We move parts through the hall on caster racks that people now push by hand. We need a towing automated guided vehicle (AGV), a low driverless tractor that follows a floor tape, couples to a rack and pulls it.

1. Volume: 120 a year. Works cost: €18,000 each; special tools: €25,000 in all.
2. Maker: a sheet-metal and frame shop with some turning. It has no press for drawing or moulding, and its coating oven takes 2.0 × 1.0 × 1.2 m.
3. Load: tow a 1,000 kg rack with 200 kg on the vehicle's own deck, at 30 m/min or more on the level. Start on a 1% slope. Allow for a 1,000 N pull at the drawbar.
4. Duty: an 8-hour shift, 40% towing, 40% running empty, 20% standing. 24 V, for our 25 A chargers.
5. Rack: its drawbar eye is 68 mm across and 20 mm thick, takes a 25 mm pin, and has its middle 347 mm above the floor. Coupling and release are automatic, with the vehicle backing up to a standing rack.
6. Route: magnetic tape 50 mm wide, forwards and backwards, with curves down to 1.5 m radius. Speed may drop in curves.
7. Floor: dry painted concrete, with dips and humps up to 8 mm.
8. Size: at most 2,150 mm long, 900 mm wide and 1,900 mm high; 400 kg at most. Deck no higher than 500 mm, with 850 × 580 mm clear for totes.
9. A load-height sensor must look back at the rack from 1,660 mm above the floor.
10. Safety: ISO 3691-4, with people detected in both directions. Lanes leave 0.5 m free on each side. Stop buttons at front and rear.
11. Service: batteries come out on the right side only. With the battery flat or removed, one person must be able to free the vehicle, so that it rolls and steers by hand.

---

**What the train asks of the wheels**

At the limits the train weighs 400 + 200 + 1,000 = 1,600 kg. I take a rolling resistance of 2%, and 3.5% at the start.

- Level: 1,600 × 9.81 × 0.02 = 314 N.
- On 1%: 471 N.
- Starting on 1%: 1,600 × 9.81 × 0.045 = 706 N.

Two 200 W motors with 40:1 gearboxes on 150 mm wheels answer this. Each gives 0.64 × 40 × 0.85 = 22 N m rated and 32 N m peak. Together that is 580 N rated and 860 N peak at the floor. At 3,000 / 40 = 75 rpm the vehicle runs at 35 m/min.

**Layout: what follows the tape, what follows the drawbar**

| Choice | Taken | Rejected, and why |
|---|---|---|
| Drive and steering | Two driven wheels on a swivelling unit, fixed wheels at the rear | Fixed driven pair at mid-length: the pin is 890 mm behind it, so a 10° turn throws the drawbar 155 mm sideways. With the axle 390 mm ahead of the pin it is 68 mm. |
| | | One steered driven wheel: one such motor peaks at 430 N, short of 706 N, and steering needs a second drive. |
| Tow pin | Spring lifts it, motor pulls it down | Motor lifts it: an eye slightly off centre stalls the motor. An actuator in line below it would stick out under the beam. |
| Energy | Two 12 V, 105 Ah sealed lead blocks | Lithium: lighter, but dearer, and 400 kg doesn't demand it. |
| End shells | One vacuum-forming tool for nose and tail | Injection mould: 240 shells a year don't carry its price within €25,000. |
| Coupling frame | Separate weldment, bolted on | One weldment with the mast stands about 1.6 m high, too big for the oven upright or on its side. |

The electrical cabinet stands on the left edge. This leaves a clear deck of 985 × 660 mm ahead of the coupling arms.

**A drive unit that steers itself**

Driven against each other on a 320 mm track, the wheels turn the unit with 580 × 0.16 = 93 N m. Tyre scrub takes about 1,460 × 0.6 × 0.0125 = 11 N m. So there is no steering motor, which serves the cost aim. A 1.5 m curve needs arcsin(930 / 1,500) = 38° of swivel; the stops allow 90°.

A spring round the central post presses the wheels down. Wire of 7 mm, 59 mm mean diameter and 5 coils give 23.8 N/mm. Compressed from 128 to 80 mm, it gives 1,140 N. With about 320 N of the unit's weight, the wheels carry 1,460 N and grip 0.6 × 1,460 = 876 N. At full droop, 10 mm lower, they still grip about 735 N.

More preload is no free gain. If an empty 300 kg vehicle balances at mid-deck, its front castors keep only (2,943 × 500 − 1,460 × 930) / 1,160 ≈ 100 N.

The C45 post is 35 mm with a 25 mm bore. Peak traction bends it at the lower bush, 185 mm up: 860 × 185 / 3,090 = 51 MPa. The lower of the two 6010 swivel bearings sees 860 × 252 / 44 = 4.9 kN, against a static rating of about 16 kN. A rocker lets the wheels tilt 3°, or 17 mm across the track.

**Freeing a dead vehicle**

A shaft across the drive bridge carries a roller 10 mm off centre. Half a turn of a hexagon key raises a disc on the post, and the wheels, by 8 mm. The load is about 1,650 N, so the key needs at most 16.5 N m plus friction. The shaft goes 10° past dead centre and rests on a stop.

**Catching the drawbar**

A 100° vee centres the eye over a 25 mm pin with 50 mm of stroke. The spring sits inside the pin: 36 N raised, 78 N lowered. The crank, with 25 mm throw, needs at most 78 × 0.025 = 1.95 N m of the gearmotor's 5. With 1,000 N acting 15 mm above the guide, the hollow pin sees 15,000 / 1,106 = 14 MPa.

**Stopping before a person**

At 0.59 m/s, with 0.09 s delay and 0.5 m/s² braking, the train stops in 0.053 + 0.348 = 0.40 m. The scanners' stop fields reach 0.65 m. In backing, and beyond 10° of swivel, a speed monitor holds 0.15 m/s, and 0.08 m/s beyond 45° of swivel. There the foam bumpers take over, with 75 mm of foam behind the switch strip at the face and 56 mm at the flanks. A safety edge guards the tow beam.

**Pieces, and what 120 a year allows**

| Pieces | Material | Process and what it asks |
|---|---|---|
| Side plates, floors, battery well, drive bridge | S235, 3 to 6 mm | Laser, fold, weld; small units screw into tapped holes |
| Rim, arms, posts, mast | S235 hollow section | Sawn; rim, arms and posts mitred |
| Motor frame | S355, 5 mm | Laser and fold, inside radius 10 |
| Panels, doors, cabinet | DC01, 1.5 mm | Laser and fold; the panels' corners stay open |
| Deck sheets | 304, 2 mm | Laser, flat |
| Nose, tail; windows | ABS, 4 mm; smoked PC | Vacuum formed; 2° draft |
| Bumpers on folded straps | Skinned foam; S235 | Moulded; strip slot open below |
| Skirts | EPDM, 8 mm | Die-cut |
| Post, quill, axles, tow pin | C45 | Turned |
| Swivel housing, spring cup, bearing caps | 6061 aluminium | Turned |
| Pin guide, rocker bushes | Phosphor bronze | Turned |
| Panel cups | PA12 | Powder printed, no tool |

The mass limit shapes the 6 mm deck carrier. Its eight cut-out bays save 414,000 mm² × 6 × 7.85 × 10⁻⁶ = 19.5 kg.

Bought: motors with gearboxes and brakes, castors, bearings, slides, scanners, sensors, switchgear and batteries. Shells, windows, bumpers, skirts and cups come from outside too, as the shop works only metal.

**Power and cables**

The shift takes 8 × (0.4 × 17 + 0.4 × 6 + 0.2 × 2.5) = 78 Ah of 105, on estimated currents. The drives' 36 A peak and the logic's 3.5 A make 39.5 A, too near the 40 A fuse on estimates: the peaks, tow motor included, must be measured and held against its time curve. Motor, brake and guide cables run down the hollow post with a loop above; with 180° of swivel in all, no slip ring is needed.

**Assembly and service**

Frame and coupling frame are welded and coated separately. The drive unit is built on the bench, lifted in from below and bolted from above. Scanners and harness follow, then shells, deck, the wired cabinet and the coupling frame. The battery pack and then the panels go on last.

The pack draws out 440 mm on locking slides. Its tray then stands 12 mm clear of the panel's face, so the batteries lift straight up. The tail's units are reached through a hatch.

**Check against the brief**

| Need | Verdict |
|---|---|
| Cost, tools | Not costed. Wheel steering, lead batteries and the shared forming tool serve them. Quotes must settle both before release, bumper mould and skirt die included |
| Oven | Met, within 2.0 × 1.0 × 1.2 m: chassis 1.67 × 0.75 × 0.41 m; coupling frame 1.41 × 0.75 × 0.55 m, laid down |
| Speed | Met: 35 m/min against 30, with 314 N of 580 N rated |
| Start on 1% | To be tested: 706 N needed against 735 N of grip at full droop, if friction is 0.6 |
| 200 kg on the deck | To be tested, above all as a point load |
| Shift | To be tested: 78 of 105 Ah; towing without a break lasts about 5 hours. 24 V and a 25 A charge socket: met |
| Drawbar | Pin strength met, at 14 MPa; C45 yields above 300. To be tested: the path from its guide to the deck, and automatic coupling. The eye clears the guide by 5 mm, but rear wheels on an 8 mm hump lift the guide 8 × 1,550 / 1,160 = 11 mm into its way: the guide needs a ramp, and the buyer must say whether the drawbar can rise. The pin's switches trip before dead centre, so the control runs the motor on for about 0.3 s |
| Route | Curves met: 38° of 90°, at 9 m/min. Following the 50 mm tape, forwards and, on a second guide sensor under the tail, backwards: to be tested |
| 8 mm floor | Met for a single hump or dip: ±10 mm. Missed with the castors on a hump and the drive wheels in a dip, which asks for 8 + 8 × 930 / 1,160 = 14 mm. The post must be able to drop 8 + 8 = 16 mm, which also covers rear wheels on a hump, and needs a softer spring at the same preload: today's would leave 0.6 × (1,460 − 16 × 23.8) = 648 N of grip, short of 706 N, and one of 15 N/mm 732 N, if friction is 0.6. To be tested: an empty vehicle's castors may lift on a hump or as it pulls away. On a hump even the softer spring takes 8 × 15 × 930 / 1,160 = 96 of their 100 N, so weight must move forward if weighing confirms that balance |
| Size | Met: 1,918 × 797 × 1,694 mm, within 2,150 × 900 × 1,900; deck at 440 mm of 500; 985 × 660 mm clear for 850 × 580 |
| Mass | Estimated at 300 kg, perhaps 340; to be weighed |
| Sensor | Met: 1,664 mm for 1,660 |
| ISO 3691-4 | To be tested. A scanner at each end detects people, but a coupled rack hides them from the rear one, so the control must bar backing with it. Panels stand only 10 mm inside the bumper's flanks and the cabinet 25 mm outside them, so curves rely on the 0.5 m side room |
| Stop buttons | Met: nose, tail and cabinet |
| Battery side | Met: the slides run out only to the right |
| Freeing by hand | To be tested on a flat floor: of the 8 mm lift, perhaps 4 to 5 remain once floor and drive have given. Missed on 8 mm humps, where the braked wheels touch. The lift must grow to at least 16 + 4 = 20 mm, once that give of 4 mm is measured, and the post must be able to rise 2 mm further, or the shaft jams short of dead centre. To clear the deeper droop by 2 mm, the roller's throw becomes (16 + 2 + 20) / 2 = 19 mm; the key then needs up to (1,460 + 20 × 15) × 0.019 = 33 N m plus friction, so a long handle, and the lift takes height under the deck |

Two more trade-offs remain. A 2 g kerb knock puts an estimated 120 MPa into the side plates. And changing the tail's shell means taking the coupling frame off.

The model that follows still has today's stiffer spring, with 10 mm of travel and 8 mm of lift. Release waits until both have grown, the softer spring takes the post's full rise without going solid, the cable loop above the post still clears the deck carrier (by 4 mm today; 12 mm more rise drives it 8 mm too high, so the post's top must come down), and one person can turn the key. The roller then needs a crank arm, as a throw of 19 mm lies outside the 32 mm shaft. The softer spring is 80 + 1,140 / 15 = 156 mm long when free, and the nut on today's post catches one of about 130 mm, so it asks for a press at assembly. A thread 26 mm longer is no way out: with the post raised by 22 mm it would end at 382 + 26 + 22 = 430 mm, under a deck carrier at 432 mm, and leave the cable loop no room.

design.py (build123d, millimetres) builds the pieces and their assembly, and ends with product, the parts list, where each made piece names the folder of its shop programs. Its other words: bodies: what moves as one, the first standing still; joins: how the copies of a body hold; joints: a tree, each at 0 in the pose drawn; stops: copies that meet at the end of a range; followers: pushed along until they touch; rolls: how it runs on the floor; springs: their two ends; cables: drawn only; order: each copy with the way it comes from, and how far; show: about six seconds of the product at work; along: threaded on before the wire is fixed; carries: the load of its use; yearly: how many are made in a year; spec: the ratings, loads, sizes and flows of such a product; drives: what moves each axis; tools: tool points with their payload. Part 1 of 5:

FILE: design.py
"""Towing AGV: welded chassis, swivelling two-wheel drive unit, side cabinet, coupling frame with a powered tow pin."""
import math
import re
from functools import cache

from build123d import *


# ---------------------------------------------------------------- sizes: x forward, y left, z up
SIDES = (-1, 1)
CLEAR = {3: 3.4, 4: 4.5, 5: 5.5, 6: 6.6, 8: 9, 10: 11, 12: 13.5}  # ISO 273 clearance holes
PITCH = {3: 0.5, 4: 0.7, 5: 0.8, 6: 1, 8: 1.25, 10: 1.5, 12: 1.75}
BEND_R = {1.5: 1.5, 2: 2, 3: 3, 4: 4, 5: 5, 8: 10}  # inside radius by sheet thickness
CLINCH = {4: (5.4, 7.9, 2), 5: (6.4, 8.7, 2), 6: (8.7, 11, 4)}  # self-clinching nuts: hole, body, height
RIVET_NUT, RIVET_NUT_L = 7, 9  # flush blind rivet nut M5: hole, length as set
PANEL_HOLE, STOP_PLATE = 22.5, 60  # IEC 60947-5-1 mounting hole for 22 mm controls
GROMMET, GROMMET_BORE, GROMMET_L, DEEP_GROMMET_L = 25, 19, 4, 6  # a lead's plug passes the hole, and the split grommet goes in after it
DOWEL, DOWEL_L, DOWEL_HOLE = 8, 16, 8.5  # ISO 2338


def ring(pcd, count, start=0):
    return [(pcd / 2 * math.cos(a := math.radians(start + 360 * k / count)), pcd / 2 * math.sin(a)) for k in range(count)]


def grid(xs, ys):
    return [(x, y) for x in xs for y in ys]


# Deck
HALF_L, HALF_W, DECK_Z, DECK_T = 600, 375, 440, 2
SEAM_REAR, SEAM_FRONT, SEAM_GAP = -350, 385, 2
RIM, RIM_T = 40, 2
CROSS_X, CROSS_H = (SEAM_REAR, -5, SEAM_FRONT), 30
RIM_TOP = DECK_Z - DECK_T
RIM_LOW = RIM_TOP - RIM
CARRIER_T, WELD_VENT = 6, 5
CARRIER_Z = RIM_TOP - CARRIER_T
CARRIER_BAYS, SPINE_Y, VENT_Y = [(-520, -395, 285), (-305, -30, 285), (45, 360, 235), (410, 540, 285)], 20, 285
DECK_SCREWS = grid((SEAM_REAR + 30, SEAM_FRONT - 30), (-310, 0))
DECK_SCREWS += grid((SEAM_REAR + 30, 27, SEAM_FRONT - 45), (250,))  # along the cabinet's foot
RIM_SCREWS = grid((405, 555), (RIM / 2 - HALF_W, HALF_W - RIM / 2))
DECK_STUDS = grid((-540,), (-230, 0, 230))

# Side panels
PANEL_T, PANEL_GAP, PANEL_LOW, PANEL_TOP = 1.5, 15, 25, 390
REAR_PANEL, DOOR, FRONT_PANEL = (-598, -352), (-348, 228), (234, 598)
SKIRT_T, SKIRT_TOP, SKIRT_SCREW_X, SKIRT_SCREW_Z = 8, 160, 572, 70
REAR_LATCH, DOOR_LATCH, FRONT_LATCH = (-468, 295), (189, 205), (335, 365)
CUP_W, CUP_L, CUP_RIM, CUP_FLOOR = 20, 38, 2, 3
LATCH_D, LATCH_SPINDLE, LATCH_SQUARE, LATCH_PROUD, CAM_L, CAM_W, CAM_T = 16, 10, 7, 10, 48, 18, 3  # the doors' quarter-turn latches
PULL, PULL_L = 6, 300
MAGNETS, DOOR_PEGS = grid((-320,), (100, 340)), grid((-320, DOOR_LATCH[0]), (PANEL_TOP - 6,))  # a door hangs on its pegs

# Frame
SIDE_T, SIDE_END, SIDE_KNEE, SIDE_SILL = 5, 655, 290, 598
SIDE_OUT = HALF_W - PANEL_T - PANEL_GAP
SIDE_IN = SIDE_OUT - SIDE_T
SIDE_WINDOWS = [(-293, 123, 40, 330), (-570, -370, 185, 270), (150, 245, 190, 370), (375, 570, 285, 370)]
FLOOR_Z, FLOOR_T, FLOOR_WINDOW = 155, 6, (-570, -440, -170, 170)
FLOOR_TOP = FLOOR_Z + FLOOR_T
FLOOR_EAR, RIB_X, RIB = (805, 363), 622, (5, 40)
WELL_X, WELL_T, WELL_FLOOR, WELL_TOP = (-300, 130), 3, 40, 300
WELL_MID = sum(WELL_X) / 2
BRIDGE_W, BRIDGE_T, BRIDGE_H, BRIDGE_HOLE = 330, 5, 55, 205
DUCT_X, DUCT_Z, DUCT_H, DUCT_D, DUCT_SCREWS = (-560, 100), 354, 50, 20, (-520, -230, 60)
DRIVER_HOLE = 16  # for a straight driver and its bolt

# Nose and tail, from the foot of their open end
NOSE_X, NOSE_L, NOSE_HIGH, NOSE_LOW = HALF_L + 2, 237, 228, 128
NOSE_SIDE, NOSE_FACE, NOSE_R, NOSE_T, NOSE_GAP = 153, 230, 16, 4, 0.2
NOSE_DRAFT = 2
SLOPE = math.atan2(NOSE_HIGH - NOSE_LOW, NOSE_L)
NOSE_TOP = Plane((0, 0, NOSE_HIGH), x_dir=(math.cos(SLOPE), 0, -math.sin(SLOPE)), z_dir=(math.sin(SLOPE), 0, math.cos(SLOPE)))
NOSE_STOP, NOSE_SCREW, FACE_SCREW = 185, (14, 97), (120, 69)
TAIL_SCREW = (FACE_SCREW[0], 30)  # a driver reaches it under the tow beam
BUFFER_L, BUFFER_SQUEEZE, LUG_W = 10, 0.9, 40  # the shell squeezes its three buffers
HATCH, HATCH_T, HATCH_LAP = (40, 222, -190, 190), 2, (14, 34)  # the opening in the tail's top, down the slope and across
HATCH_SCREWS = grid((60, 200), (-208, 208))
MOUTH_W, MOUTH_H, MOUTH_Z, MOUTH_R = 120, 86, 62, 5
WINDOW_VIEW, WINDOW_R = (0.48, 0.64, 0.6), 12  # a corner window is cut along this direction
WINDOW = [(95, 370, 186), (95, 372, 92), (118, 372, 74), (155, 372, 74), (234, 236, 74), (230, 236, 130), (133, 243, 172), (98, 335, 187)]
LENS_T, LENS_BOND, LENS_FROM = 2, 0.1, (80, 220, 60)

# Bumpers
STRAP_T, STRAP_Z, STRAP_END, STRAP_TONGUE = 5, (50, 148), 545, 205
STRAP_CORNER, STRAP_FACE = (813, 310), (832, 230)  # its flanks leave 56 of foam behind the switch strip, its face 75
STRAP_SCREWS = grid((560,), (95, 130))
BUMPER_Z, BUMPER_CORNER, BUMPER_FACE, BUMPER_R, BUMPER_EDGE = (40, SKIRT_TOP), (850, 385), (926, 230), 45, 16
STRIP_Z, STRIP_T, STRIP_SKIN, STRIP_END, STRIP_LEAD, LEAD_SLOT = (45, 125), 4, 10, 615, (110, 100), 12

# Drive unit, from the swivel axis
DRIVE_X, SWIVEL, TRAVEL, ROCK, SWING_HOLE = 430, 90, 10, 3, 440
WHEEL_D, WHEEL_W, WHEEL_HUB, TYRE_BAND, BAND_BOND, TRACK = 150, 50, 120, 3, 0.1, 320
AXLE_Z = WHEEL_D / 2
BOX_L, BOX_W, BOX_T, BOX_LOW, BOX_TOP, BOX_WINDOW = 330, 250, 5, 28, 135, (210, 120)
BOX_BEND_R, BOX_CORNER_R = 10, 10  # the inside radius for S355, and the round that carries the load from flange to flange
GEAR, GEAR_T, GEAR_OFFSET, GEAR_PCD, SPIGOT_L, RATIO = 90, 60, 100, 76, 7, 40
GEAR_FACE = BOX_W / 2 - BOX_T
GEAR_BACK = GEAR_FACE - GEAR_T
MOTOR_L, BRAKE_L, FEEDBACK_L = 70, 30, 15
AXLE_D, KEY, KEY_L, KEY_DEPTH, KEY_Y, SLEEVE_END = 20, 6, 40, 3.5, 98, GEAR_BACK - 2
AXLE_SHOULDER, AXLE_FLANGE, AXLE_TAPPED, CAP_D, CAP_T, CAP_BOSS, CAP_LIP = 27, 60, 19, 92, 8, 62, 41
CAP_PLAY = 0.8  # the gearbox locates the axle; the cap's lip stands off the bearing, so that its screws clamp the frame's wall
WHEEL_BEARING, SWIVEL_BEARING = (20, 47, 14), (50, 80, 16)  # ISO 15: 6204, 6010
SEAT = 0.01  # k6 on the stub axle; twice that under size, N7, in the rear hub
BEARING_Y = GEAR_FACE + SPIGOT_L
WEB_Y, WEB_T, WHEEL_PCD, WHEEL_PILOT, HUB_POCKET = 162, 10, 44, 25, 104
GUIDE_SCREWS, GUIDE_Z, GUIDE_PLUG_Y, GUIDE_D, GUIDE_W = (-40, 40), 45, 72, 35, 180
ROCKER_Z, ROCKER_T, ROCKER_GAP, ROCKER_W, ROCKER_EAR = 100, 8, 4, 150, 80
ROCKER_TOP = BOX_TOP + ROCKER_GAP + ROCKER_T
PIN_D, PIN_L, PIN_HOLE, PIN_BUSH, BUSH_FLANGE = 16, 16, 12.2, 20, 26
BUSH_BORE, BUSH_RIM, SHIM_T = 16.2, 2.8, 1  # the bore allows for the press and for 1 degree of fold; shims of 0.5 to 1.5 leave 0.2 of end play
SPRING_CUP_D, SPRING_CUP_Z, SPRING_CUP_T, SPRING_CUP_PCD = 88, 92, 8, 110
SPRING_CUP_FLANGE, SPRING_CUP_BORE, SPRING_SEAT, SPRING_PILOT = 126, 76, 68, 50
POST_D, POST_BORE, POST_TOP, POST_FOOT, POST_FLANGE, POST_PCD = 35, GROMMET, 382, 72, 10, 58
POST_Z = SPRING_CUP_Z + SPRING_CUP_T
DRIVE_SPRING = {"wire": 7, "outer": 66, "active_coils": 5, "free_length": 128, "fitted_length": 80}
QUILL_Z = POST_Z + POST_FLANGE + DRIVE_SPRING["fitted_length"]
QUILL_L, QUILL_NECK, QUILL_BUSH, QUILL_BUSH_L, QUILL_PILOT = 135, 45, 39, 30, 20
QUILL_BORE, QUILL_SHOULDER, NUT_PITCH = 37, 58, 1.5
POST_THREAD, POST_WASHER, POST_NUT_H, POST_SHOULDER = 30, (42, 2.5), 7, QUILL_Z + QUILL_L + TRAVEL
KEY_Z, KEY_PIN, KEY_HEAD, KEY_TIP_R, KEY_SPARE = 280, 8, 10, POST_BORE / 2 + 1, 2
KEY_SLOT = (KEY_PIN + 2 * (TRAVEL + KEY_SPARE), KEY_PIN + 0.1)
PLATE_D, PLATE_T, PLATE_PCD, STOP_R, STOP_D, STOP_L, STOP_PLAY = 280, 12, 250, 88, 20, 75, 1
HOUSING_Z = QUILL_Z + 10
HOUSING_D, HOUSING_PCD, HOUSING_LIP, SPACER_L, LOCK_NUT_H = 100, 116, 73, 28, 11
HOUSING_FLANGE, HOUSING_FOOT = 134, 10
STACK = 2 * SWIVEL_BEARING[2] + SPACER_L
HOUSING_L = STACK + 5
ENCODER_D, ENCODER_H, ENCODER_PCD, TETHER_T, TETHER_H = 78, 40, 90, 0.5, 3

# Hand lift of the drive unit: a roller on a shaft's end raises a disc on the post and goes past dead centre
LIFT, LIFT_THROW, LIFT_PAST, LIFT_DISC, ROLLER_D, ROLLER_SHANK = 8, 10, 10, (108, 10), 16, 8
LIFT_DISC_Z = POST_SHOULDER + POST_WASHER[1] + POST_NUT_H
LIFT_Z = LIFT_DISC_Z + LIFT - LIFT_THROW - ROLLER_D / 2
LIFT_D, LIFT_Y, LIFT_KEY, LIFT_KEY_PLAY, LIFT_KEY_L, LIFT_TAPPED = 32, (56, 350), 10, 0.2, 14, 18
TRESTLE_Y, TRESTLE_T, TRESTLE_FOOT, TRESTLE_ARCH, TRESTLE_HEAD, LIFT_BUSH, LIFT_BUSH_RIM = (58, 284), 6, (92, 115), (30, 300), (26, 38), 36, (40, 2)
LIFT_DOGS, LIFT_STOP_R, LIFT_STOP_LEAD = (TRESTLE_Y[1] - 7, TRESTLE_Y[1] + TRESTLE_T + 9), 26, 30  # the dogs straddle the outer trestle; one meets a stop that many degrees ahead

# Rear wheels and castors
REAR_X, REAR_TRACK, LOAD_WHEEL_D, LOAD_HUB = -500, 540, 125, 100
FORK_L, FORK_IN, FORK_T, FORK_HOLE = 140, 124, 5, 10.5
FORK_DROP = FLOOR_Z - LOAD_WHEEL_D / 2
CASTOR_X, CASTOR_Y, CASTOR_TRAIL = 700, 200, 40
CASTOR_HOLES = grid((-52.5, 52.5), (-40, 40))  # EN 12532 top plate, 105 x 80

# Batteries
CELL, CELL_Y, CELL_POSTS = (175, 330, 215), -120, {"plus": -125, "minus": 125}  # BCI group 31 block
CELL_SIGN, CELL_SIGN_X = (20, 4, 1), 30  # the polarity sign sunk into the lid beside each post
TRAY_T, TRAY_L, TRAY_W, TRAY_LIP, TRAY_Z, TRAY_ENDS = 2, 366, 345, 22, 48, (110, 150)
TRAY_BACK, TRAY_SCREWS = CELL_Y + TRAY_W / 2, (CELL_Y - 130, CELL_Y + 130)
SLIDE_Y, SLIDE_Z, SLIDE_H, SLIDE_T, SLIDE_WEB, SLIDE_TAB, DRAW = (-350, 300), 90, 76, 19, 2.5, 5, 440
SLIDE_BAR, SLIDE_SCREWS, SLIDE_ACCESS = (8, 25), (-325, 130, 270), 12
SLIDE_PLAY, SLIDE_SHIM = 0.5, 1.5  # a slide takes 0.2 to 0.8 more than its thickness; shims of 0.5 to 3 set that, once well and tray are coated and gauged
HANDLE_D, HANDLE_H, HANDLE_SCREWS, HANDLE_Z = 10, 60, (-60, 60), 130
CELL_TOP = TRAY_Z + TRAY_T + CELL[2]
PAD, PAD_FITTED, PAD_Z = (140, 40, 8), 5.5, 32  # the batteries squeeze their foam pads by 30 %
HOLD_X, HOLD_T, HOLD_Z, FUSE_AT = TRAY_L / 2 + 12, 5, CELL_TOP + PAD_FITTED, (105, 178)
PLUG, PLUG_NOSE, PLUG_Z, PLUG_POLES, PLUG_SCREWS, PLUG_OUTLET, SOCKET_L = (80, 37, 30), (60, 25, 20), 125, (-20, 20), (-49, 49), 17, 40
TRAY_STOP_W, TRAY_STOP_T, TRAY_STOP_H, SOCKET_Y = 140, 4, (40, 115), TRAY_BACK + PLUG[2] + 1 + SOCKET_L

# Cabinet
CAB_X, CAB_Y, CAB_H, CAB_T, CAB_LIP = (-350, 380), (285, 410), 360, 1.5, 22
CAB_TOP = DECK_Z + CAB_H
CAB_MID = sum(CAB_Y) / 2
TOWER_AT, TOWER_D, TOWER_NECK, TOWER_TIERS = (352, 360), 40, 30, (137, 37, 44, 8)
CAB_STOP, KEY_SWITCH_X, START_X = (352, 697), 35, -20
RADIO_X, RADIO_BASE, RADIO_BOX, RADIO_SCREWS = -228, (215, 95, 12), (140, 70, 26), (-85, 85)
RADIO_JACKS, RADIO_JACK = (-45, 35), 12
KEYPAD_X, KEYPAD, KEYPAD_SCREWS, KEYPAD_HOLE = 200, (200, 80), (-90, 90), (152, 62)
CHARGE_AT, TOW_SOCKET_AT, COUPLING_AT = (362, 636), (372, 508), (372, 596)
VENTS, VENT = grid((-250, -135, -20), (478, 490, 738, 750)), (100, 5)
CAB_BOLTS, CAB_DOWELS = grid((-245, -80, 75, 335), (318,)), grid((-300, 20), (318,))
CAB_DOOR_SCREWS = grid((-310, 15, 340), (DECK_Z + 14, CAB_TOP - 14))
BACK_X, BACK_Y, BACK_T, BACK_TOP, BACK_FOOT = (-330, 350), 295, 4, 750, 342
FOOT_TOP = DECK_Z + CAB_T + BACK_T
ENTRY_X, ENTRY_Y, ENTRY_PITCH, ENTRY_SLOT, ENTRY_SCREW = 220, 319, 13, (152, 18), 88
ENTRY_CABLES = (6, 7, 7, 7, 8, 8, 5, 5, 5, 6, 7)
RAIL_X, RAIL_Z, RAIL_L, RAIL_SCREWS = -165, 695, 310, (-145, 145)  # EN 60715 rail 35 x 7.5
BOARD, BOARD_AT, BOARD_HOLES, BOARD_LIFT = (160, 100, 1.6), (190, 670), grid((-75, 75), (-45, 45)), 10
BOARD_PLUGS = {"supply": (-58, 41), "safety": (-33, 41), "key": (-10, 41), "radio": (10, 41), "keypad": (32, 41), "tower": (55, 41), "tow": (-58, -41),
               "coupling": (-41, -41), "rear": (-18, -41), "drivers": (2, -41), "guide": (17, -41), "monitor": (33, -41), "front": (54, -41)}

# Coupling frame and mast
ARM_X, ARM_W, ARM_H, ARM_T, ARM_LOW = (-930, -385), 70, 40, 3, 220
ARM_Y = HALF_W - ARM_W / 2
ARM_TOP = DECK_Z + ARM_H
ARM_BOLTS, ARM_DOWELS, NUT_BAR_X, NUT_BAR = grid((-540, -420), (320,)), [(-480, 320)], -555, (160, 25, 8)
ARM_INLETS, ARM_OUTLET = grid((-820, -760), (335,)), (-414, 353)
GUSSET_Y, GUSSET_T, GUSSET_KNEE = 352, 3, -778
MAST_FOOT = (70, 56, 5)
MAST, MAST_X, MAST_TOP, MAST_HOLE = 30, ARM_INLETS[0][0], 1630, GROMMET
HEAD, HEAD_AHEAD, HEAD_SCREWS, HEAD_PLATE_T = (85, 46, 60), 25, grid((52,), (-13, 13)), 4

# Tow beam with the pin's drive inside it
BEAM_X, BEAM_Z, BEAM_T, CHEEK_Y = (ARM_X[0], -846), (ARM_LOW, 325), 4, 56
BEAM_WEB, BEAM_FLOOR, BEAM_ROOF = BEAM_X[1] - BEAM_T, BEAM_Z[0] + BEAM_T, BEAM_Z[1] - BEAM_T
BEAM_BOX_Y, BEAM_OUTLETS = 203, grid((-910,), (203, 263))
CONDUIT_D, CONDUIT_T, CONDUIT_Y = 20, 1.5, CHEEK_Y + BEAM_T + 8
CONDUIT_AT = (BEAM_WEB - CONDUIT_D / 2, BEAM_ROOF - CONDUIT_D / 2)  # in the beam's corner, 3 outside the crank's sweep
TOW_X, TOW_D, TOW_L, STROKE, TOW_TIP, TOW_TAPER, TOW_BORE, TOW_DEPTH = -890, 25, 105, 50, 8, 14, 18, 80
GUIDE_BODY, GUIDE_RIM, GUIDE_FLANGE, GUIDE_L, GUIDE_PCD, GUIDE_SINK = 36, 64, 7, 40, 48, 11.2
TOW_TOP = BEAM_Z[1] + GUIDE_FLANGE + STROKE
TOW_FOOT = TOW_TOP - TOW_L
YOKE_L, YOKE_Y, YOKE_T, DOG, DOG_L, YOKE_SCREW_L = 78, 32.5, 12, 4, 3, 25
DOG_Z = TOW_FOOT + YOKE_T / 2
CRANK_W, CRANK_T, CRANK_SHAFT = 30, 16, 12
CRANK_Y, CRANK_Z = CHEEK_Y - 4, TOW_FOOT + YOKE_T + ROLLER_D / 2 - STROKE / 2
TOW_SPRING, SPRING_ROD = {"wire": 1.8, "outer": 17, "active_coils": 36, "free_length": 175, "fitted_length": TOW_FOOT + TOW_DEPTH - BEAM_FLOOR}, 70
TOW_GEAR, TOW_MOTOR_D, TOW_MOTOR_L, TOW_MOTOR_PCD, TOW_MOTOR_PILOT = (60, 70), 52, 150, 48, 28
PIN_SENSORS = grid((-917,), (DOG_Z, DOG_Z - STROKE + 4))
VEE_ANGLE, VEE_L, VEE_H, EYE_R = 100, 130, 40, 34  # the vee centres a drawbar's eye of this outer radius over the pin
COVER_T, COVER_W, COVER_SCREWS = 2, 730, (232, 310)
EDGE_L, EDGE_H, EDGE_D, EDGE_Z, EDGE_SCREWS, EDGE_LEAD = 720, 45, 60, 262, (-280, -100, 100, 280), 173

# Bought units that stand on a foot with two screws: length, width, height, sockets on top
FOOT_T, FOOT_EAR, SOCKET_H = 4, 9, 6
FOOTED = {"Junction box": (150, 60, 26, grid((-60, -30, 0, 30, 60), (-15, 15))),
          "Main fuse": (70, 30, 28, grid((-25, 25), (0,))),
          "Isolator": (60, 60, 45, grid((20,), (-18, 18))),
          "Horn": (70, 70, 40, [(25, -25)]),
          "Contactor": (50, 70, 45, [(-15, -22), (15, -22), (0, 22)]),
          "Motor driver": (110, 110, 35, [(-40, 40), (-15, 40), (40, -40), (15, 40), (40, 40), (-40, -40), (-15, -40), (12, -40)])}
BOX_AT, HORN_AT = (685, 0, 90), (105, -210, 90)  # a junction box on each floor; the horn on the drive bridge, from the swivel axis
ISOLATOR_AT = (190, -305)  # just inside the battery door
ON_BACKPLATE = {"Contactor": [(-285, 555, 90), (-205, 555, 90)], "Motor driver": [(-85, 560, 0), (65, 560, 0)]}
# Modules on the rail: place along it, width, height, depth, sockets
MODULES = {"Logic breaker": (-295, 18, 85, 62, [(0, 32), (0, -32)]),
           "Converter": (-257, 54, 90, 55, grid((-14, 14), (34, -34))),
           "Safety relay": (-186, 84, 90, 58, grid((-35, -21, -7, 7, 21, 35), (34, -34))),
           "Speed monitor": (-130, 28, 90, 58, grid((-7, 7), (34, -34))),
           "Plus terminal": (-95, 38, 80, 42, grid((-12, 0, 12), (28, -28))),
           "Minus terminal": (-55, 38, 80, 42, grid((-12, 0, 12), (28, -28)))}
SCANNER_X, SCANNER_SCREWS, LAMP_AT = 793, grid((0,), (-25, 25)), (722, 322)
# ISO 3691-4: the beam meets a person lying 200 high. It leaves the mouth above the bumper and dips to 140 at the stop field's end, 650 ahead of the bumper;
# castors 10 up, the crest of 1 % and half a degree of error together raise it to 175 there. Warning fields end at 1,500, where it is 90 high.
SCAN_Z, SCAN_DIP, SCANNER_EYE = 195, 4, 72
CRADLE_L, CRADLE_W, CRADLE_H, CRADLE_T, CRADLE_SCREWS = 74, 89, 64, 3, grid((-20, 20), (54,))
LUG_GAP = CRADLE_W + 1  # the cradle drops in between the coated lugs, and its screws draw its legs onto them
SCANNER_BAY, SCANNER_LUG, SCANNER_SLOT = (720, LUG_GAP / 2 + SIDE_T), (760, 823, 191), (177, 15.5)  # the slots set height, dip and roll
HANGER_X, HANGER_T, HANGER_LOW, HANGER_OUTLET = 708, 4, 30, (-635, -GUIDE_PLUG_Y)  # the guide sensor for backing
READER_AT, READER_D, READER_SCREWS, EARTH_AT = (-380, 0), 50, (-36, 36), (-600, 120)  # the earthing strap drags on the bare floor beside the guide tape


# ---------------------------------------------------------------- sketches
def at_x(x):
    """Sketch in y and z; extrudes toward +x."""
    return Plane.YZ.offset(x)


def at_y(y):
    """Sketch in x and z; extrudes toward -y."""
    return Plane.XZ.offset(-y)


def at_z(z):
    return Plane.XY.offset(z)


def outline(corners, plane=Plane.XY, r=0):
    """A polygon; a corner's third number is its radius."""
    with BuildSketch(plane) as sketch:
        Polygon(*[c[:2] for c in corners], align=None)
        for c in corners:
            if radius := c[2] if len(c) > 2 else r:
                fillet(sketch.vertices().sort_by_distance(c[:2])[0], radius)
    return sketch.sketch


def rect(x0, x1, y0, y1, plane=Plane.XY, r=0):
    return outline([(x0, y0), (x1, y0), (x1, y1), (x0, y1)], plane, r)


def centred(length, width, plane=Plane.XY, r=0):
    return rect(-length / 2, length / 2, -width / 2, width / 2, plane, r)


def discs(centres, d, plane=Plane.XY):
    with BuildSketch(plane) as sketch:
        with Locations(*centres):
            Circle(d / 2)
    return sketch.sketch


def disc(d, plane=Plane.XY):
    return discs([(0, 0)], d, plane)


def slots(centres, length, width, plane=Plane.XY, angle=0):
    if length == width:
        return discs(centres, width, plane)
    with BuildSketch(plane) as sketch:
        with Locations(*centres):
            SlotOverall(length, width, rotation=angle)
    return sketch.sketch


def hexagon(flats, plane=Plane.XY):
    with BuildSketch(plane) as sketch:
        RegularPolygon(flats / 2, 6, major_radius=False)
    return sketch.sketch


def tube(w, h, wall, plane):
    """EN 10219 hollow section."""
    with BuildSketch(plane) as sketch:
        RectangleRounded(w, h, 2 * wall)
        RectangleRounded(w - 2 * wall, h - 2 * wall, wall, mode=Mode.SUBTRACT)
    return sketch.sketch


def folded(corners, t, plane, r=None):
    """Bent sheet seen edge-on: one face runs through the corners, and the metal lies to its left."""
    points, r = [Vector(c) for c in corners], r or BEND_R[t]
    ways = [(b - a).normalized() for a, b in zip(points, points[1:])]
    near, far = [], []
    for p, before, after in zip(points, ways[:1] + ways, ways + ways[-1:]):
        turn = before.cross(after).Z
        q = p + Vector(0, 0, 1).cross(before + after) * t / (1 + before.dot(after))
        radii = (0, 0) if abs(turn) < 1e-6 else (r + t, r) if turn > 0 else (r, r + t)
        near.append((p.X, p.Y, radii[0]))
        far.append((q.X, q.Y, radii[1]))
    return outline(near + far[::-1], plane)


def flat_part(size, t):
    """What is left of a pan's side between the bends and their corner reliefs."""
    return size - 2 * (BEND_R[t] + t) - t


def stepped(outer, bore=(), lead=0.5, start=0):
    """Half section of a round piece from (diameter, to z) steps, with a lead-in on every outer corner."""
    def side(steps):
        tos = [start] + [z for _, z in steps]
        return [Vector(d / 2, z) for (d, _), a, b in zip(steps, tos, tos[1:]) for z in (a, b)]
    points, corners = side(outer) + side(bore or [(0, outer[-1][1])])[::-1], []
    for before, p, after in zip(points[-1:] + points, points, points[1:] + points[:1]):
        a, b = before - p, after - p
        if lead and p.X > 0 and b.cross(a).Z > 0 and min(a.length, b.length) >= 2 * lead:
            corners += [p + a.normalized() * lead, p + b.normalized() * lead]
        else:
            corners.append(p)
    return outline([(c.X, c.Y) for c in corners], Plane.XZ)


def both_sides(half):
    """A left half outline, from the rear to the front, with its right half."""
    return [(c[0], -c[1], *c[2:]) for c in half] + half[::-1]


def shifted(points, x, y):
    return [(u + x, v + y) for u, v in points]


def mirrored_y(points):
    return [(x, side * y) for x, y in points for side in SIDES]


def foot_holes(name, x=0, y=0, angle=0):
    return shifted(ring(FOOTED[name][0] + 2 * FOOT_EAR, 2, angle), x, y)


# ---------------------------------------------------------------- frame
@cache
def make_side_plate():
    ends = lambda points: [(side * x, z) for x, z in points for side in SIDES]
    half = [(SIDE_SILL, PANEL_LOW, 8), (SIDE_SILL, FLOOR_Z, 3), (SIDE_END, FLOOR_Z, 0), (SIDE_END, SIDE_KNEE, 8), (HALF_L - 5, SIDE_KNEE + 60, 8), (HALF_L - 5, RIM_LOW, 0)]
    face = at_y(SIDE_T)
    with BuildPart() as plate:
        extrude(outline(half + [(-x, z, r) for x, z, r in half[::-1]], face), SIDE_T)
        for window in SIDE_WINDOWS:
            extrude(rect(*window, face, 10), SIDE_T, mode=Mode.SUBTRACT)
        tapped = [REAR_LATCH, FRONT_LATCH, *MAGNETS, *DOOR_PEGS, *grid(DUCT_SCREWS, (DUCT_Z,)),
                  *ends(shifted([NOSE_SCREW], NOSE_X, FLOOR_TOP) + [(SKIRT_SCREW_X, SKIRT_SCREW_Z)])]
        extrude(discs(tapped, 5, face), SIDE_T, mode=Mode.SUBTRACT)
        extrude(discs(ends(STRAP_SCREWS), CLEAR[5], face), SIDE_T, mode=Mode.SUBTRACT)
    return plate.part


def floor_outline(way, root):
    """Its ears lie over the bumper's flanks, and its end backs the strap's tongue."""
    face, back = STRAP_FACE[0] + STRAP_T - 0.5, STRAP_FACE[0] - 0.5
    half = [(abs(root), SIDE_IN, 0), (SIDE_END + 2, SIDE_IN, 0), (SIDE_END + 6, FLOOR_EAR[1], 0), (*FLOOR_EAR, 10), (face, STRAP_FACE[1], 10),
            (face, STRAP_TONGUE + 5, 0), (back, STRAP_TONGUE + 5, 0), (back, SCANNER_BAY[1], 0), (*SCANNER_BAY, 6)]
    return outline([(way * x, y, r) for x, y, r in both_sides(half)])


CASTOR_BOLTS = mirrored_y(shifted(CASTOR_HOLES, CASTOR_X, CASTOR_Y))
FORK_BOLTS = mirrored_y(shifted(CASTOR_HOLES, REAR_X, REAR_TRACK / 2))
FRONT_UNIT_SCREWS, HORN_SCREWS = foot_holes("Junction box", *BOX_AT), foot_holes("Horn", *HORN_AT)
ISOLATOR_SCREWS = foot_holes("Isolator", *ISOLATOR_AT)
REAR_UNIT_SCREWS = [(-x, y) for x, y in FRONT_UNIT_SCREWS]
READER_HOLES = shifted(grid((0,), READER_SCREWS), *READER_AT)
STRIP_HOLE = (STRAP_FACE[0] - 34, STRIP_LEAD[0])


@cache
def make_front_floor():
    with BuildPart() as floor:
        extrude(floor_outline(1, WELL_X[1]), FLOOR_T)
        for centres, d in (([(DRIVE_X, 0)], SWING_HOLE), (CASTOR_BOLTS, CLEAR[10]), (FRONT_UNIT_SCREWS, 5), (mirrored_y([LAMP_AT]), 6),
                           (ISOLATOR_SCREWS, CLEAR[5]), (CAB_BOLTS[3:], DRIVER_HOLE), ([STRIP_HOLE], GROMMET)):
            with Locations(*centres):
                Hole(d / 2)
    return floor.part


@cache
def make_rear_floor():
    with BuildPart() as floor:
        extrude(floor_outline(-1, WELL_X[0]), FLOOR_T)
        extrude(rect(*FLOOR_WINDOW, r=20), FLOOR_T, mode=Mode.SUBTRACT)
        for centres, d in (([READER_AT], 16), (FORK_BOLTS, CLEAR[10]), (REAR_UNIT_SCREWS + READER_HOLES + [EARTH_AT], 5),
                           (mirrored_y([(-LAMP_AT[0], LAMP_AT[1])]), 6), ([(-STRIP_HOLE[0], -STRIP_HOLE[1]), HANGER_OUTLET], GROMMET)):
            with Locations(*centres):
                Hole(d / 2)
    return floor.part


@cache
def make_castor_rib():
    """It carries the castors' load across the floor to the side plates."""
    with BuildPart() as rib:
        extrude(rect(-RIB[0], 0, 0, RIB[1], at_y(0)), SIDE_IN, both=True)
    return rib.part


@cache
def make_scanner_cradle():
    """It hangs in the floor's notch, clamped to the two lugs."""
    y = CRADLE_W / 2
    with BuildPart() as cradle:
        extrude(folded([(-y, CRADLE_H), (-y, -CRADLE_T), (y, -CRADLE_T), (y, CRADLE_H)], CRADLE_T, at_x(0)), CRADLE_L / 2, both=True)
        with Locations(*SCANNER_SCREWS):
            Hole(CLEAR[5] / 2)
        extrude(discs(CRADLE_SCREWS, 5, at_y(0)), y, both=True, mode=Mode.SUBTRACT)
    return cradle.part


SCANNER_AT = Pos(SCANNER_X, 0, SCAN_Z) * Rot(0, SCAN_DIP, 0) * Pos(0, 0, -SCANNER_EYE)


@cache
def make_scanner_lug():
    (x0, x1, top), (z, long), face = SCANNER_LUG, SCANNER_SLOT, at_y(SIDE_T)
    with BuildPart() as lug:
        extrude(outline([(x0, FLOOR_Z, 0), (x1, FLOOR_Z, 0), (x1, top, 4), (x0, top, 4)], face), SIDE_T)
        extrude(slots([((SCANNER_AT * Pos(u, 0, w)).position.X, z) for u, w in CRADLE_SCREWS], long, CLEAR[5], face, 90), SIDE_T, mode=Mode.SUBTRACT)
    return lug.part


@cache
def make_sensor_hanger():
    y, face = GUIDE_W / 2, at_x(0)
    with BuildPart() as hanger:
        extrude(outline([(-y, HANGER_LOW, 5), (y, HANGER_LOW, 5), (y, FLOOR_Z, 0), (-y, FLOOR_Z, 0)], face), -HANGER_T)
        extrude(rect(25 - y, y - 25, GUIDE_Z + 25, FLOOR_Z - 20, face, 10), -HANGER_T, mode=Mode.SUBTRACT)
        extrude(discs(grid(GUIDE_SCREWS, (GUIDE_Z,)), 5, face), -HANGER_T, mode=Mode.SUBTRACT)
        extrude(discs([(GUIDE_PLUG_Y, GUIDE_Z)], 16, face), -HANGER_T, mode=Mode.SUBTRACT)
    return hanger.part


@cache
def make_battery_well():
    half, high = (WELL_X[1] - WELL_X[0]) / 2, WELL_TOP - WELL_FLOOR
    with BuildPart() as well:
        extrude(folded([(-half, high), (-half, -WELL_T), (half, -WELL_T), (half, high)], WELL_T, at_y(0)), SIDE_IN, both=True)
        with Locations(*shifted(CAB_BOLTS[:3], -WELL_MID, 0)):
            Hole(DRIVER_HOLE / 2)
    return well.part


@cache
def make_drive_bridge():
    half = BRIDGE_W / 2
    with BuildPart() as bridge:
        extrude(folded([(-half, BRIDGE_H), (-half, 0), (half, 0), (half, BRIDGE_H)], BRIDGE_T, at_y(0)), SIDE_IN, both=True)
        Hole(BRIDGE_HOLE / 2)
        with PolarLocations(PLATE_PCD / 2, 4, 45):
            Hole(CLEAR[10] / 2)
        with Locations(*shifted(CAB_BOLTS[3:], -DRIVE_X, 0)):
            Hole(DRIVER_HOLE / 2)
        with Locations(*HORN_SCREWS):
            Hole(5 / 2)
    return bridge.part


def mitred_rail(half):
    """Along x, mitred at both ends; its long side faces +y."""
    with BuildPart() as rail:
        extrude(tube(RIM, RIM, RIM_T, at_x(0)), half, both=True)
        for end in SIDES:
            split(bisect_by=Plane((end * (half - RIM / 2), 0, 0), z_dir=(end, -1, 0)), keep=Keep.BOTTOM)
    return rail.part


@cache
def make_side_rail():
    """Drilled at both ends, so that it serves either side."""
    with BuildPart() as rail:
        add(mitred_rail(HALF_L))
        extrude(discs([(end * x, 0) for x, _ in RIM_SCREWS[::2] for end in SIDES], RIVET_NUT), RIM, mode=Mode.SUBTRACT)
    return rail.part


@cache
def make_end_rail():
    with BuildPart() as rail:
        add(mitred_rail(HALF_W))
        extrude(disc(WELD_VENT), -RIM, mode=Mode.SUBTRACT)
    return rail.part


@cache
def make_cross_rail():
    with BuildPart() as rail:
        extrude(tube(RIM, CROSS_H, RIM_T, at_x(0)), HALF_W - RIM, both=True)
        extrude(discs([(VENT_Y, 0)], WELD_VENT), -CROSS_H, mode=Mode.SUBTRACT)
    return rail.part


DOWELS = mirrored_y(ARM_DOWELS) + CAB_DOWELS


@cache
def make_deck_carrier():
    with BuildPart() as carrier:
        extrude(centred(2 * (HALF_L - RIM), 2 * (HALF_W - RIM), r=8), CARRIER_T)
        for x0, x1, y in CARRIER_BAYS:
            for side in SIDES:
                extrude(rect(x0, x1, side * SPINE_Y, side * y, r=20), CARRIER_T, mode=Mode.SUBTRACT)
        extrude(slots([(ENTRY_X, ENTRY_Y)], *ENTRY_SLOT), CARRIER_T, mode=Mode.SUBTRACT)
        for centres, d in ((DECK_SCREWS, 5), (DECK_STUDS, 6), (CAB_BOLTS, CLEAR[6]), (mirrored_y(ARM_BOLTS), CLEAR[8]), (DOWELS, DOWEL)):
            with Locations(*centres):
                Hole(d / 2)
    return carrier.part


@cache
def make_nose_lug():
    y, top = LUG_W / 2, FACE_SCREW[1] + 15
    with BuildPart() as lug:
        extrude(outline([(-y, 0, 0), (y, 0, 0), (y, top, 8), (-y, top, 8)], at_x(0)), -SIDE_T)
        extrude(discs([(0, FACE_SCREW[1]), (0, TAIL_SCREW[1])], 5, at_x(0)), -SIDE_T, mode=Mode.SUBTRACT)
    return lug.part


# ---------------------------------------------------------------- skin
def deck_sheet(x0, x1):
    with BuildPart() as sheet:
        extrude(rect(x0, x1, -HALF_W, HALF_W, r=2), DECK_T)
        for centres, d in ((DECK_SCREWS + RIM_SCREWS, CLEAR[5]), (DECK_STUDS + CAB_BOLTS, CLEAR[6]), (mirrored_y(ARM_BOLTS) + DOWELS, CLEAR[8])):
            if here := [c for c in centres if x0 < c[0] < x1]:
                with Locations(*here):
                    Hole(d / 2)
        if x0 < ENTRY_X < x1:
            extrude(slots([(ENTRY_X, ENTRY_Y)], *ENTRY_SLOT), DECK_T, mode=Mode.SUBTRACT)
    return sheet.part


@cache
def make_rear_deck():
    return deck_sheet(-HALF_L, SEAM_REAR - SEAM_GAP / 2)


@cache
def make_middle_deck():
    return deck_sheet(SEAM_REAR + SEAM_GAP / 2, SEAM_FRONT - SEAM_GAP / 2)


@cache
def make_front_deck():
    return deck_sheet(SEAM_FRONT + SEAM_GAP / 2, HALF_L)


def side_panel(span, latch, latch_l, latch_w, screw_x=None, left=False):
    """A shallow pan whose face lies at y = 0 and whose flanges stand on the side plate."""
    (x0, x1), deep, face = span, PANEL_T + PANEL_GAP, at_y(PANEL_T)
    with BuildPart() as panel:
        extrude(folded([(x0, deep), (x0, 0), (x1, 0), (x1, deep)], PANEL_T, at_z((PANEL_LOW + PANEL_TOP) / 2)), flat_part(PANEL_TOP - PANEL_LOW, PANEL_T) / 2, both=True)
        extrude(folded([(deep, PANEL_TOP), (0, PANEL_TOP), (0, PANEL_LOW), (deep, PANEL_LOW)], PANEL_T, at_x((x0 + x1) / 2)), flat_part(x1 - x0, PANEL_T) / 2, both=True)
        extrude(slots([latch], latch_l + 0.5, latch_w + 0.5, face), PANEL_T, mode=Mode.SUBTRACT)
        if screw_x:
            extrude(discs([(screw_x, SKIRT_SCREW_Z)], CLEAR[5], face), PANEL_T, mode=Mode.SUBTRACT)
        if left:
            mirror(about=Plane.XZ, mode=Mode.REPLACE)
    return panel.part


@cache
def make_rear_panel(left=False):
    return side_panel(REAR_PANEL, REAR_LATCH, CUP_W, CUP_W, -SKIRT_SCREW_X, left)


@cache
def make_door(left=False):
    return side_panel(DOOR, DOOR_LATCH, LATCH_D, LATCH_D, None, left)


@cache
def make_front_panel(left=False):
    return side_panel(FRONT_PANEL, FRONT_LATCH, CUP_L, CUP_W, SKIRT_SCREW_X, left)


def make_left_rear_panel():
    return make_rear_panel(left=True)


def make_left_door():
    return make_door(left=True)


@cache
def make_left_front_panel():
    """The key for the drive unit's lift goes in through its plugged hole"""
    with BuildPart() as panel:
        add(make_front_panel(left=True))
        extrude(discs([(DRIVE_X, LIFT_Z)], DRIVER_HOLE, at_y(0)), PANEL_T, mode=Mode.SUBTRACT)
    return panel.part


def skirt(x0, x1, screw_x=None):
    with BuildPart() as pad:
        extrude(rect(x0, x1, PANEL_LOW, SKIRT_TOP, at_y(0), 2), SKIRT_T)
        if screw_x:
            extrude(discs([(screw_x, SKIRT_SCREW_Z)], 16, at_y(0)), SKIRT_T, mode=Mode.SUBTRACT)
    return pad.part


@cache
def make_rear_skirt():
    return skirt(REAR_PANEL[0] - 2, REAR_PANEL[1] + 1, -SKIRT_SCREW_X)


@cache
def make_door_skirt():
    return skirt(DOOR[0] - 1, DOOR[1] - PULL - 3)


@cache
def make_front_skirt():
    return skirt(FRONT_PANEL[0] - 5, FRONT_PANEL[1] + 2, SKIRT_SCREW_X)


@cache
def make_door_pull():
    with BuildPart() as bar:
        extrude(centred(PULL, PULL), PULL_L)
    return bar.part


def latch_cup(length):
    """A finger cup that clamps its panel; the screw in its floor goes into the side plate."""
    deep = PANEL_T + PANEL_GAP
    with BuildPart() as cup:
        extrude(slots([(0, 0)], length, CUP_W), deep)
        extrude(slots([(0, 0)], length + 2 * CUP_RIM, CUP_W + 2 * CUP_RIM, at_z(deep)), 1.5)
        extrude(slots([(0, 0)], length - 4, CUP_W - 4, at_z(CUP_FLOOR)), deep, mode=Mode.SUBTRACT)
        Hole(CLEAR[5] / 2)
    return cup.part


@cache
def make_round_cup():
    return latch_cup(CUP_W)


@cache
def make_oval_cup():
    return latch_cup(CUP_L)


@cache
def nose_body(inset, down=10, back=30):
    """The nose as a solid, inset from its outer face and run on past its two open edges."""
    draft = math.radians(NOSE_DRAFT)
    with BuildPart() as body:
        with BuildSketch(at_z(-down)):
            Polygon(*both_sides([(-back, HALF_W), (NOSE_SIDE, HALF_W), (NOSE_L, NOSE_FACE)]), align=None)
            offset(amount=down * math.tan(draft) - inset / math.cos(draft), kind=Kind.INTERSECTION)
        extrude(amount=NOSE_HIGH + 60, taper=NOSE_DRAFT)
        split(bisect_by=NOSE_TOP.offset(-inset), keep=Keep.BOTTOM)
        fillet([e for e in body.edges() if e.center().Z > 0], NOSE_R - inset)
    return body.part


def window_plane(side):
    u, v, w = WINDOW_VIEW
    return Plane((NOSE_SIDE, side * HALF_W, NOSE_HIGH), x_dir=(w, 0, -u), z_dir=(u, side * v, w))


def window(side):
    plane = window_plane(side)
    return outline([tuple(plane.to_local_coords(Vector(x, side * y, z)))[:2] for x, y, z in WINDOW], plane, WINDOW_R)


def mouth():
    return rect(-MOUTH_W / 2, MOUTH_W / 2, MOUTH_Z - MOUTH_H / 2, MOUTH_Z + MOUTH_H / 2, at_x(NOSE_L), MOUTH_R)

def end_cover(face_screw):
    """Nose and tail are formed on one tool."""
    with BuildPart() as shell:
        add(nose_body(0))
        add(nose_body(NOSE_T, down=20), mode=Mode.SUBTRACT)
        split(bisect_by=at_z(NOSE_GAP))
        split(bisect_by=Plane.YZ)
        for side in SIDES:
            extrude(window(side), -200, mode=Mode.SUBTRACT)
        extrude(mouth(), -20, mode=Mode.SUBTRACT)
        extrude(discs([NOSE_SCREW], CLEAR[5], at_y(0)), HALF_W, both=True, mode=Mode.SUBTRACT)
        extrude(discs([face_screw], CLEAR[5], at_x(NOSE_L)), -20, mode=Mode.SUBTRACT)
    return shell.part


@cache
def make_nose():
    with BuildPart() as shell:
        add(end_cover(FACE_SCREW))
        extrude(discs([(NOSE_STOP, 0)], PANEL_HOLE, NOSE_TOP), -2 * NOSE_T, mode=Mode.SUBTRACT)
    return shell.part


def hatchway():
    return rect(*HATCH, NOSE_TOP, 20)


@cache
def make_tail():
    """It stays on under the coupling frame; scanner, lamps, junction box and stop contact are served through its hatch."""
    with BuildPart() as shell:
        add(end_cover(TAIL_SCREW))
        extrude(hatchway(), -2 * NOSE_T, mode=Mode.SUBTRACT)
        extrude(discs(HATCH_SCREWS, RIVET_NUT, NOSE_TOP), -2 * NOSE_T, mode=Mode.SUBTRACT)
    return shell.part


@cache
def make_tail_hatch():
    (x0, x1, y0, y1), (end, side) = HATCH, HATCH_LAP
    with BuildPart() as lid:
        extrude(rect(x0 - end, x1 + end, y0 - side, y1 + side, r=15), HATCH_T)
        with Locations(*HATCH_SCREWS):
            Hole(CLEAR[6] / 2)
        with Locations((NOSE_STOP, 0)):
            Hole(PANEL_HOLE / 2)
    return lid.part


@cache
def make_left_lens():
    x, y, z = LENS_FROM
    with BuildPart() as lens:
        add(nose_body(NOSE_T + LENS_BOND))
        add(nose_body(NOSE_T + LENS_BOND + LENS_T, down=20), mode=Mode.SUBTRACT)
        extrude(rect(x, NOSE_L, y, HALF_W, at_z(z)), NOSE_HIGH, mode=Mode.INTERSECT)
    return lens.part


@cache
def make_right_lens():
    with BuildPart() as lens:
        add(make_left_lens())
        mirror(about=Plane.XZ, mode=Mode.REPLACE)
    return lens.part


def strap_path(grow=0):
    """The inner face of the bumper's steel strap, or a line that far outside it."""
    lean = math.atan2(STRAP_FACE[0] - STRAP_CORNER[0], STRAP_CORNER[1] - STRAP_FACE[1])
    jog, ear, flank = NOSE_X - STRAP_T + grow, SIDE_IN - STRAP_T + grow, STRAP_CORNER[1] + grow
    return both_sides([(STRAP_END, ear), (jog, ear), (jog, flank), (STRAP_CORNER[0] + grow * math.tan(math.pi / 4 - lean / 2), flank),
                       (STRAP_FACE[0] + grow, STRAP_FACE[1] + grow * math.tan(lean / 2))])


@cache
def make_bumper_strap():
    """Its flanks run under the floor, well behind the bumper's skin; its ends step out and spring against the side plates."""
    low, top = STRAP_Z
    with BuildPart() as strap:
        extrude(folded(strap_path()[::-1], STRAP_T, at_z(low)), top - low)
        extrude(rect(-STRAP_TONGUE, STRAP_TONGUE, top, FLOOR_TOP, at_x(STRAP_FACE[0])), STRAP_T)
        extrude(discs(STRAP_SCREWS, 5, at_y(0)), HALF_W, both=True, mode=Mode.SUBTRACT)
        extrude(discs([(SKIRT_SCREW_X, SKIRT_SCREW_Z)], CLEAR[8], at_y(0)), HALF_W, both=True, mode=Mode.SUBTRACT)
        extrude(discs([STRIP_LEAD], GROMMET, at_x(STRAP_FACE[0])), STRAP_T, mode=Mode.SUBTRACT)
    return strap.part


def bumper_plan(inset=0, z=0):
    with BuildSketch(at_z(z)) as sketch:
        add(outline(both_sides([(NOSE_X - 20, BUMPER_CORNER[1], 0), (*BUMPER_CORNER, BUMPER_R), (*BUMPER_FACE, BUMPER_R)])))
        if inset:
            offset(amount=-inset)
    return sketch.sketch


def strip_plan(z):
    """The switch strip follows the skin over the whole face, round both corners and along the flanks."""
    with BuildSketch(at_z(z)) as sketch:
        add(bumper_plan(STRIP_SKIN))
        add(bumper_plan(STRIP_SKIN + STRIP_T), mode=Mode.SUBTRACT)
        add(centred(2 * STRIP_END, 2 * BUMPER_CORNER[1]), mode=Mode.SUBTRACT)
    return sketch.sketch


STRIP_BACK = BUMPER_FACE[0] - STRIP_SKIN - STRIP_T


@cache
def make_bumper():
    """The strip and its lead go into slots from below; the foam behind the strip is the overtravel."""
    (low, top), (lead_y, lead_z) = BUMPER_Z, STRIP_LEAD
    r, (ear_x, ear_y), flank = BEND_R[STRAP_T], FLOOR_EAR, STRAP_CORNER[1] + STRAP_T
    room = both_sides([(NOSE_X - 30, flank + 2 * r, 0), (NOSE_X, flank + 2 * r, 0), (NOSE_X + 2 * r, flank, 0)])
    room[3:3] = [(x, y, r + STRAP_T) for x, y in strap_path(STRAP_T)[3:-3]]
    rebate = both_sides([(NOSE_X - 30, ear_y + 0.5, 0), (ear_x + 0.5, ear_y + 0.5, 10), (STRAP_FACE[0] + STRAP_T + 0.5, STRAP_FACE[1], 10)])
    with BuildPart() as foam:
        extrude(bumper_plan(z=low), top - low)
        fillet([e for e in foam.edges().filter_by(Plane.XY) if e.center().X > NOSE_X], BUMPER_EDGE)
        extrude(outline(room), 2 * top, mode=Mode.SUBTRACT)
        extrude(outline(rebate, at_z(FLOOR_Z - 1)), top, mode=Mode.SUBTRACT)
        split(bisect_by=at_x(NOSE_X))
        extrude(strip_plan(0), STRIP_Z[1], mode=Mode.SUBTRACT)
        extrude(rect(STRAP_FACE[0], STRIP_BACK + 1, lead_y - LEAD_SLOT / 2, lead_y + LEAD_SLOT / 2), lead_z + LEAD_SLOT / 2, mode=Mode.SUBTRACT)
        extrude(rect(STRAP_FACE[0], STRAP_FACE[0] + DEEP_GROMMET_L + 1, lead_y - GROMMET / 2 - 1, lead_y + GROMMET / 2 + 1), lead_z + GROMMET / 2 + 1, mode=Mode.SUBTRACT)
    return foam.part


# ---------------------------------------------------------------- drive unit
@cache
def make_motor_frame():
    x, y = BOX_L / 2, BOX_W / 2
    flat_x, flat_y = x - BOX_BEND_R - BOX_T, y - BOX_BEND_R - BOX_T
    with BuildPart() as box:
        extrude(centred(2 * flat_x, 2 * flat_y, at_z(BOX_TOP)), -BOX_T)
        extrude(discs(grid((-flat_x, flat_x), (-flat_y, flat_y)), 2 * BOX_CORNER_R, at_z(BOX_TOP)), -BOX_T, mode=Mode.SUBTRACT)
        extrude(folded([(x, BOX_LOW), (x, BOX_TOP), (-x, BOX_TOP), (-x, BOX_LOW)], BOX_T, at_y(0), BOX_BEND_R), flat_y - BOX_CORNER_R, both=True)
        extrude(folded([(y, BOX_LOW), (y, BOX_TOP), (-y, BOX_TOP), (-y, BOX_LOW)], BOX_T, at_x(0), BOX_BEND_R), flat_x - BOX_CORNER_R, both=True)
        extrude(centred(*BOX_WINDOW, at_z(BOX_TOP), 20), -BOX_T, mode=Mode.SUBTRACT)
        extrude(discs([(0, AXLE_Z)], WHEEL_BEARING[1] + 0.3, at_y(0)), y, both=True, mode=Mode.SUBTRACT)
        extrude(discs(shifted(ring(GEAR_PCD, 4, 45), 0, AXLE_Z), CLEAR[6], at_y(0)), y, both=True, mode=Mode.SUBTRACT)
        extrude(discs([(0, ROCKER_Z)], PIN_HOLE, at_x(0)), x, both=True, mode=Mode.SUBTRACT)
        extrude(discs(grid(GUIDE_SCREWS, (GUIDE_Z,)), 5, at_x(0)), x, mode=Mode.SUBTRACT)
        extrude(discs([(GUIDE_PLUG_Y, GUIDE_Z)], 14, at_x(0)), x, mode=Mode.SUBTRACT)
    return box.part


@cache
def make_rocker_plate():
    x, low = BOX_L / 2 + ROCKER_GAP + ROCKER_T, ROCKER_Z - 22
    half = [(-x, ROCKER_EAR / 2, 0), (45 - x, ROCKER_EAR / 2, 20), (-70, ROCKER_W / 2, 20), (70, ROCKER_W / 2, 20), (x - 45, ROCKER_EAR / 2, 20), (x, ROCKER_EAR / 2, 0)]
    with BuildPart() as plate:
        extrude(folded([(x, low), (x, ROCKER_TOP), (-x, ROCKER_TOP), (-x, low)], ROCKER_T, at_y(0)), ROCKER_W, both=True)
        extrude(outline(both_sides(half)), ROCKER_TOP, mode=Mode.INTERSECT)
        with Locations(at_z(ROCKER_TOP)):
            Hole(SPRING_CUP_D / 2 + 0.2)
            with PolarLocations(SPRING_CUP_PCD / 2, 4, 45):
                Hole(6 / 2)
            with Locations((-STOP_R, 0)):
                Hole((STOP_D + 0.3) / 2)
        extrude(discs([(0, ROCKER_Z)], PIN_BUSH, at_x(0)), x, both=True, mode=Mode.SUBTRACT)
    return plate.part


@cache
def make_stop_pin():
    with BuildPart() as pin:
        extrude(disc(STOP_D), STOP_L)
    return pin.part


@cache
def make_rocker_bush():
    with BuildPart() as bush:
        revolve(stepped([(PIN_BUSH + 0.04, ROCKER_T), (BUSH_FLANGE, ROCKER_T + BUSH_RIM)], [(BUSH_BORE, ROCKER_T + BUSH_RIM)], 0.4), Axis.Z)
    return bush.part


@cache
def make_spring_cup():
    seat = ROCKER_TOP - SPRING_CUP_Z
    with BuildPart() as cup:
        revolve(stepped([(SPRING_CUP_D, seat), (SPRING_CUP_FLANGE, seat + SPRING_CUP_T)], [(POST_D, SPRING_CUP_T), (SPRING_CUP_BORE, seat + SPRING_CUP_T)]), Axis.Z)
        with Locations(*ring(SPRING_CUP_PCD, 4, 45), *ring(POST_PCD, 4, 45)):
            Hole(CLEAR[6] / 2)
    return cup.part


POST_LOW, POST_THREADED = SPRING_CUP_Z + 1, (POST_TOP - POST_Z, POST_SHOULDER + POST_WASHER[1] - POST_Z - 0.2)
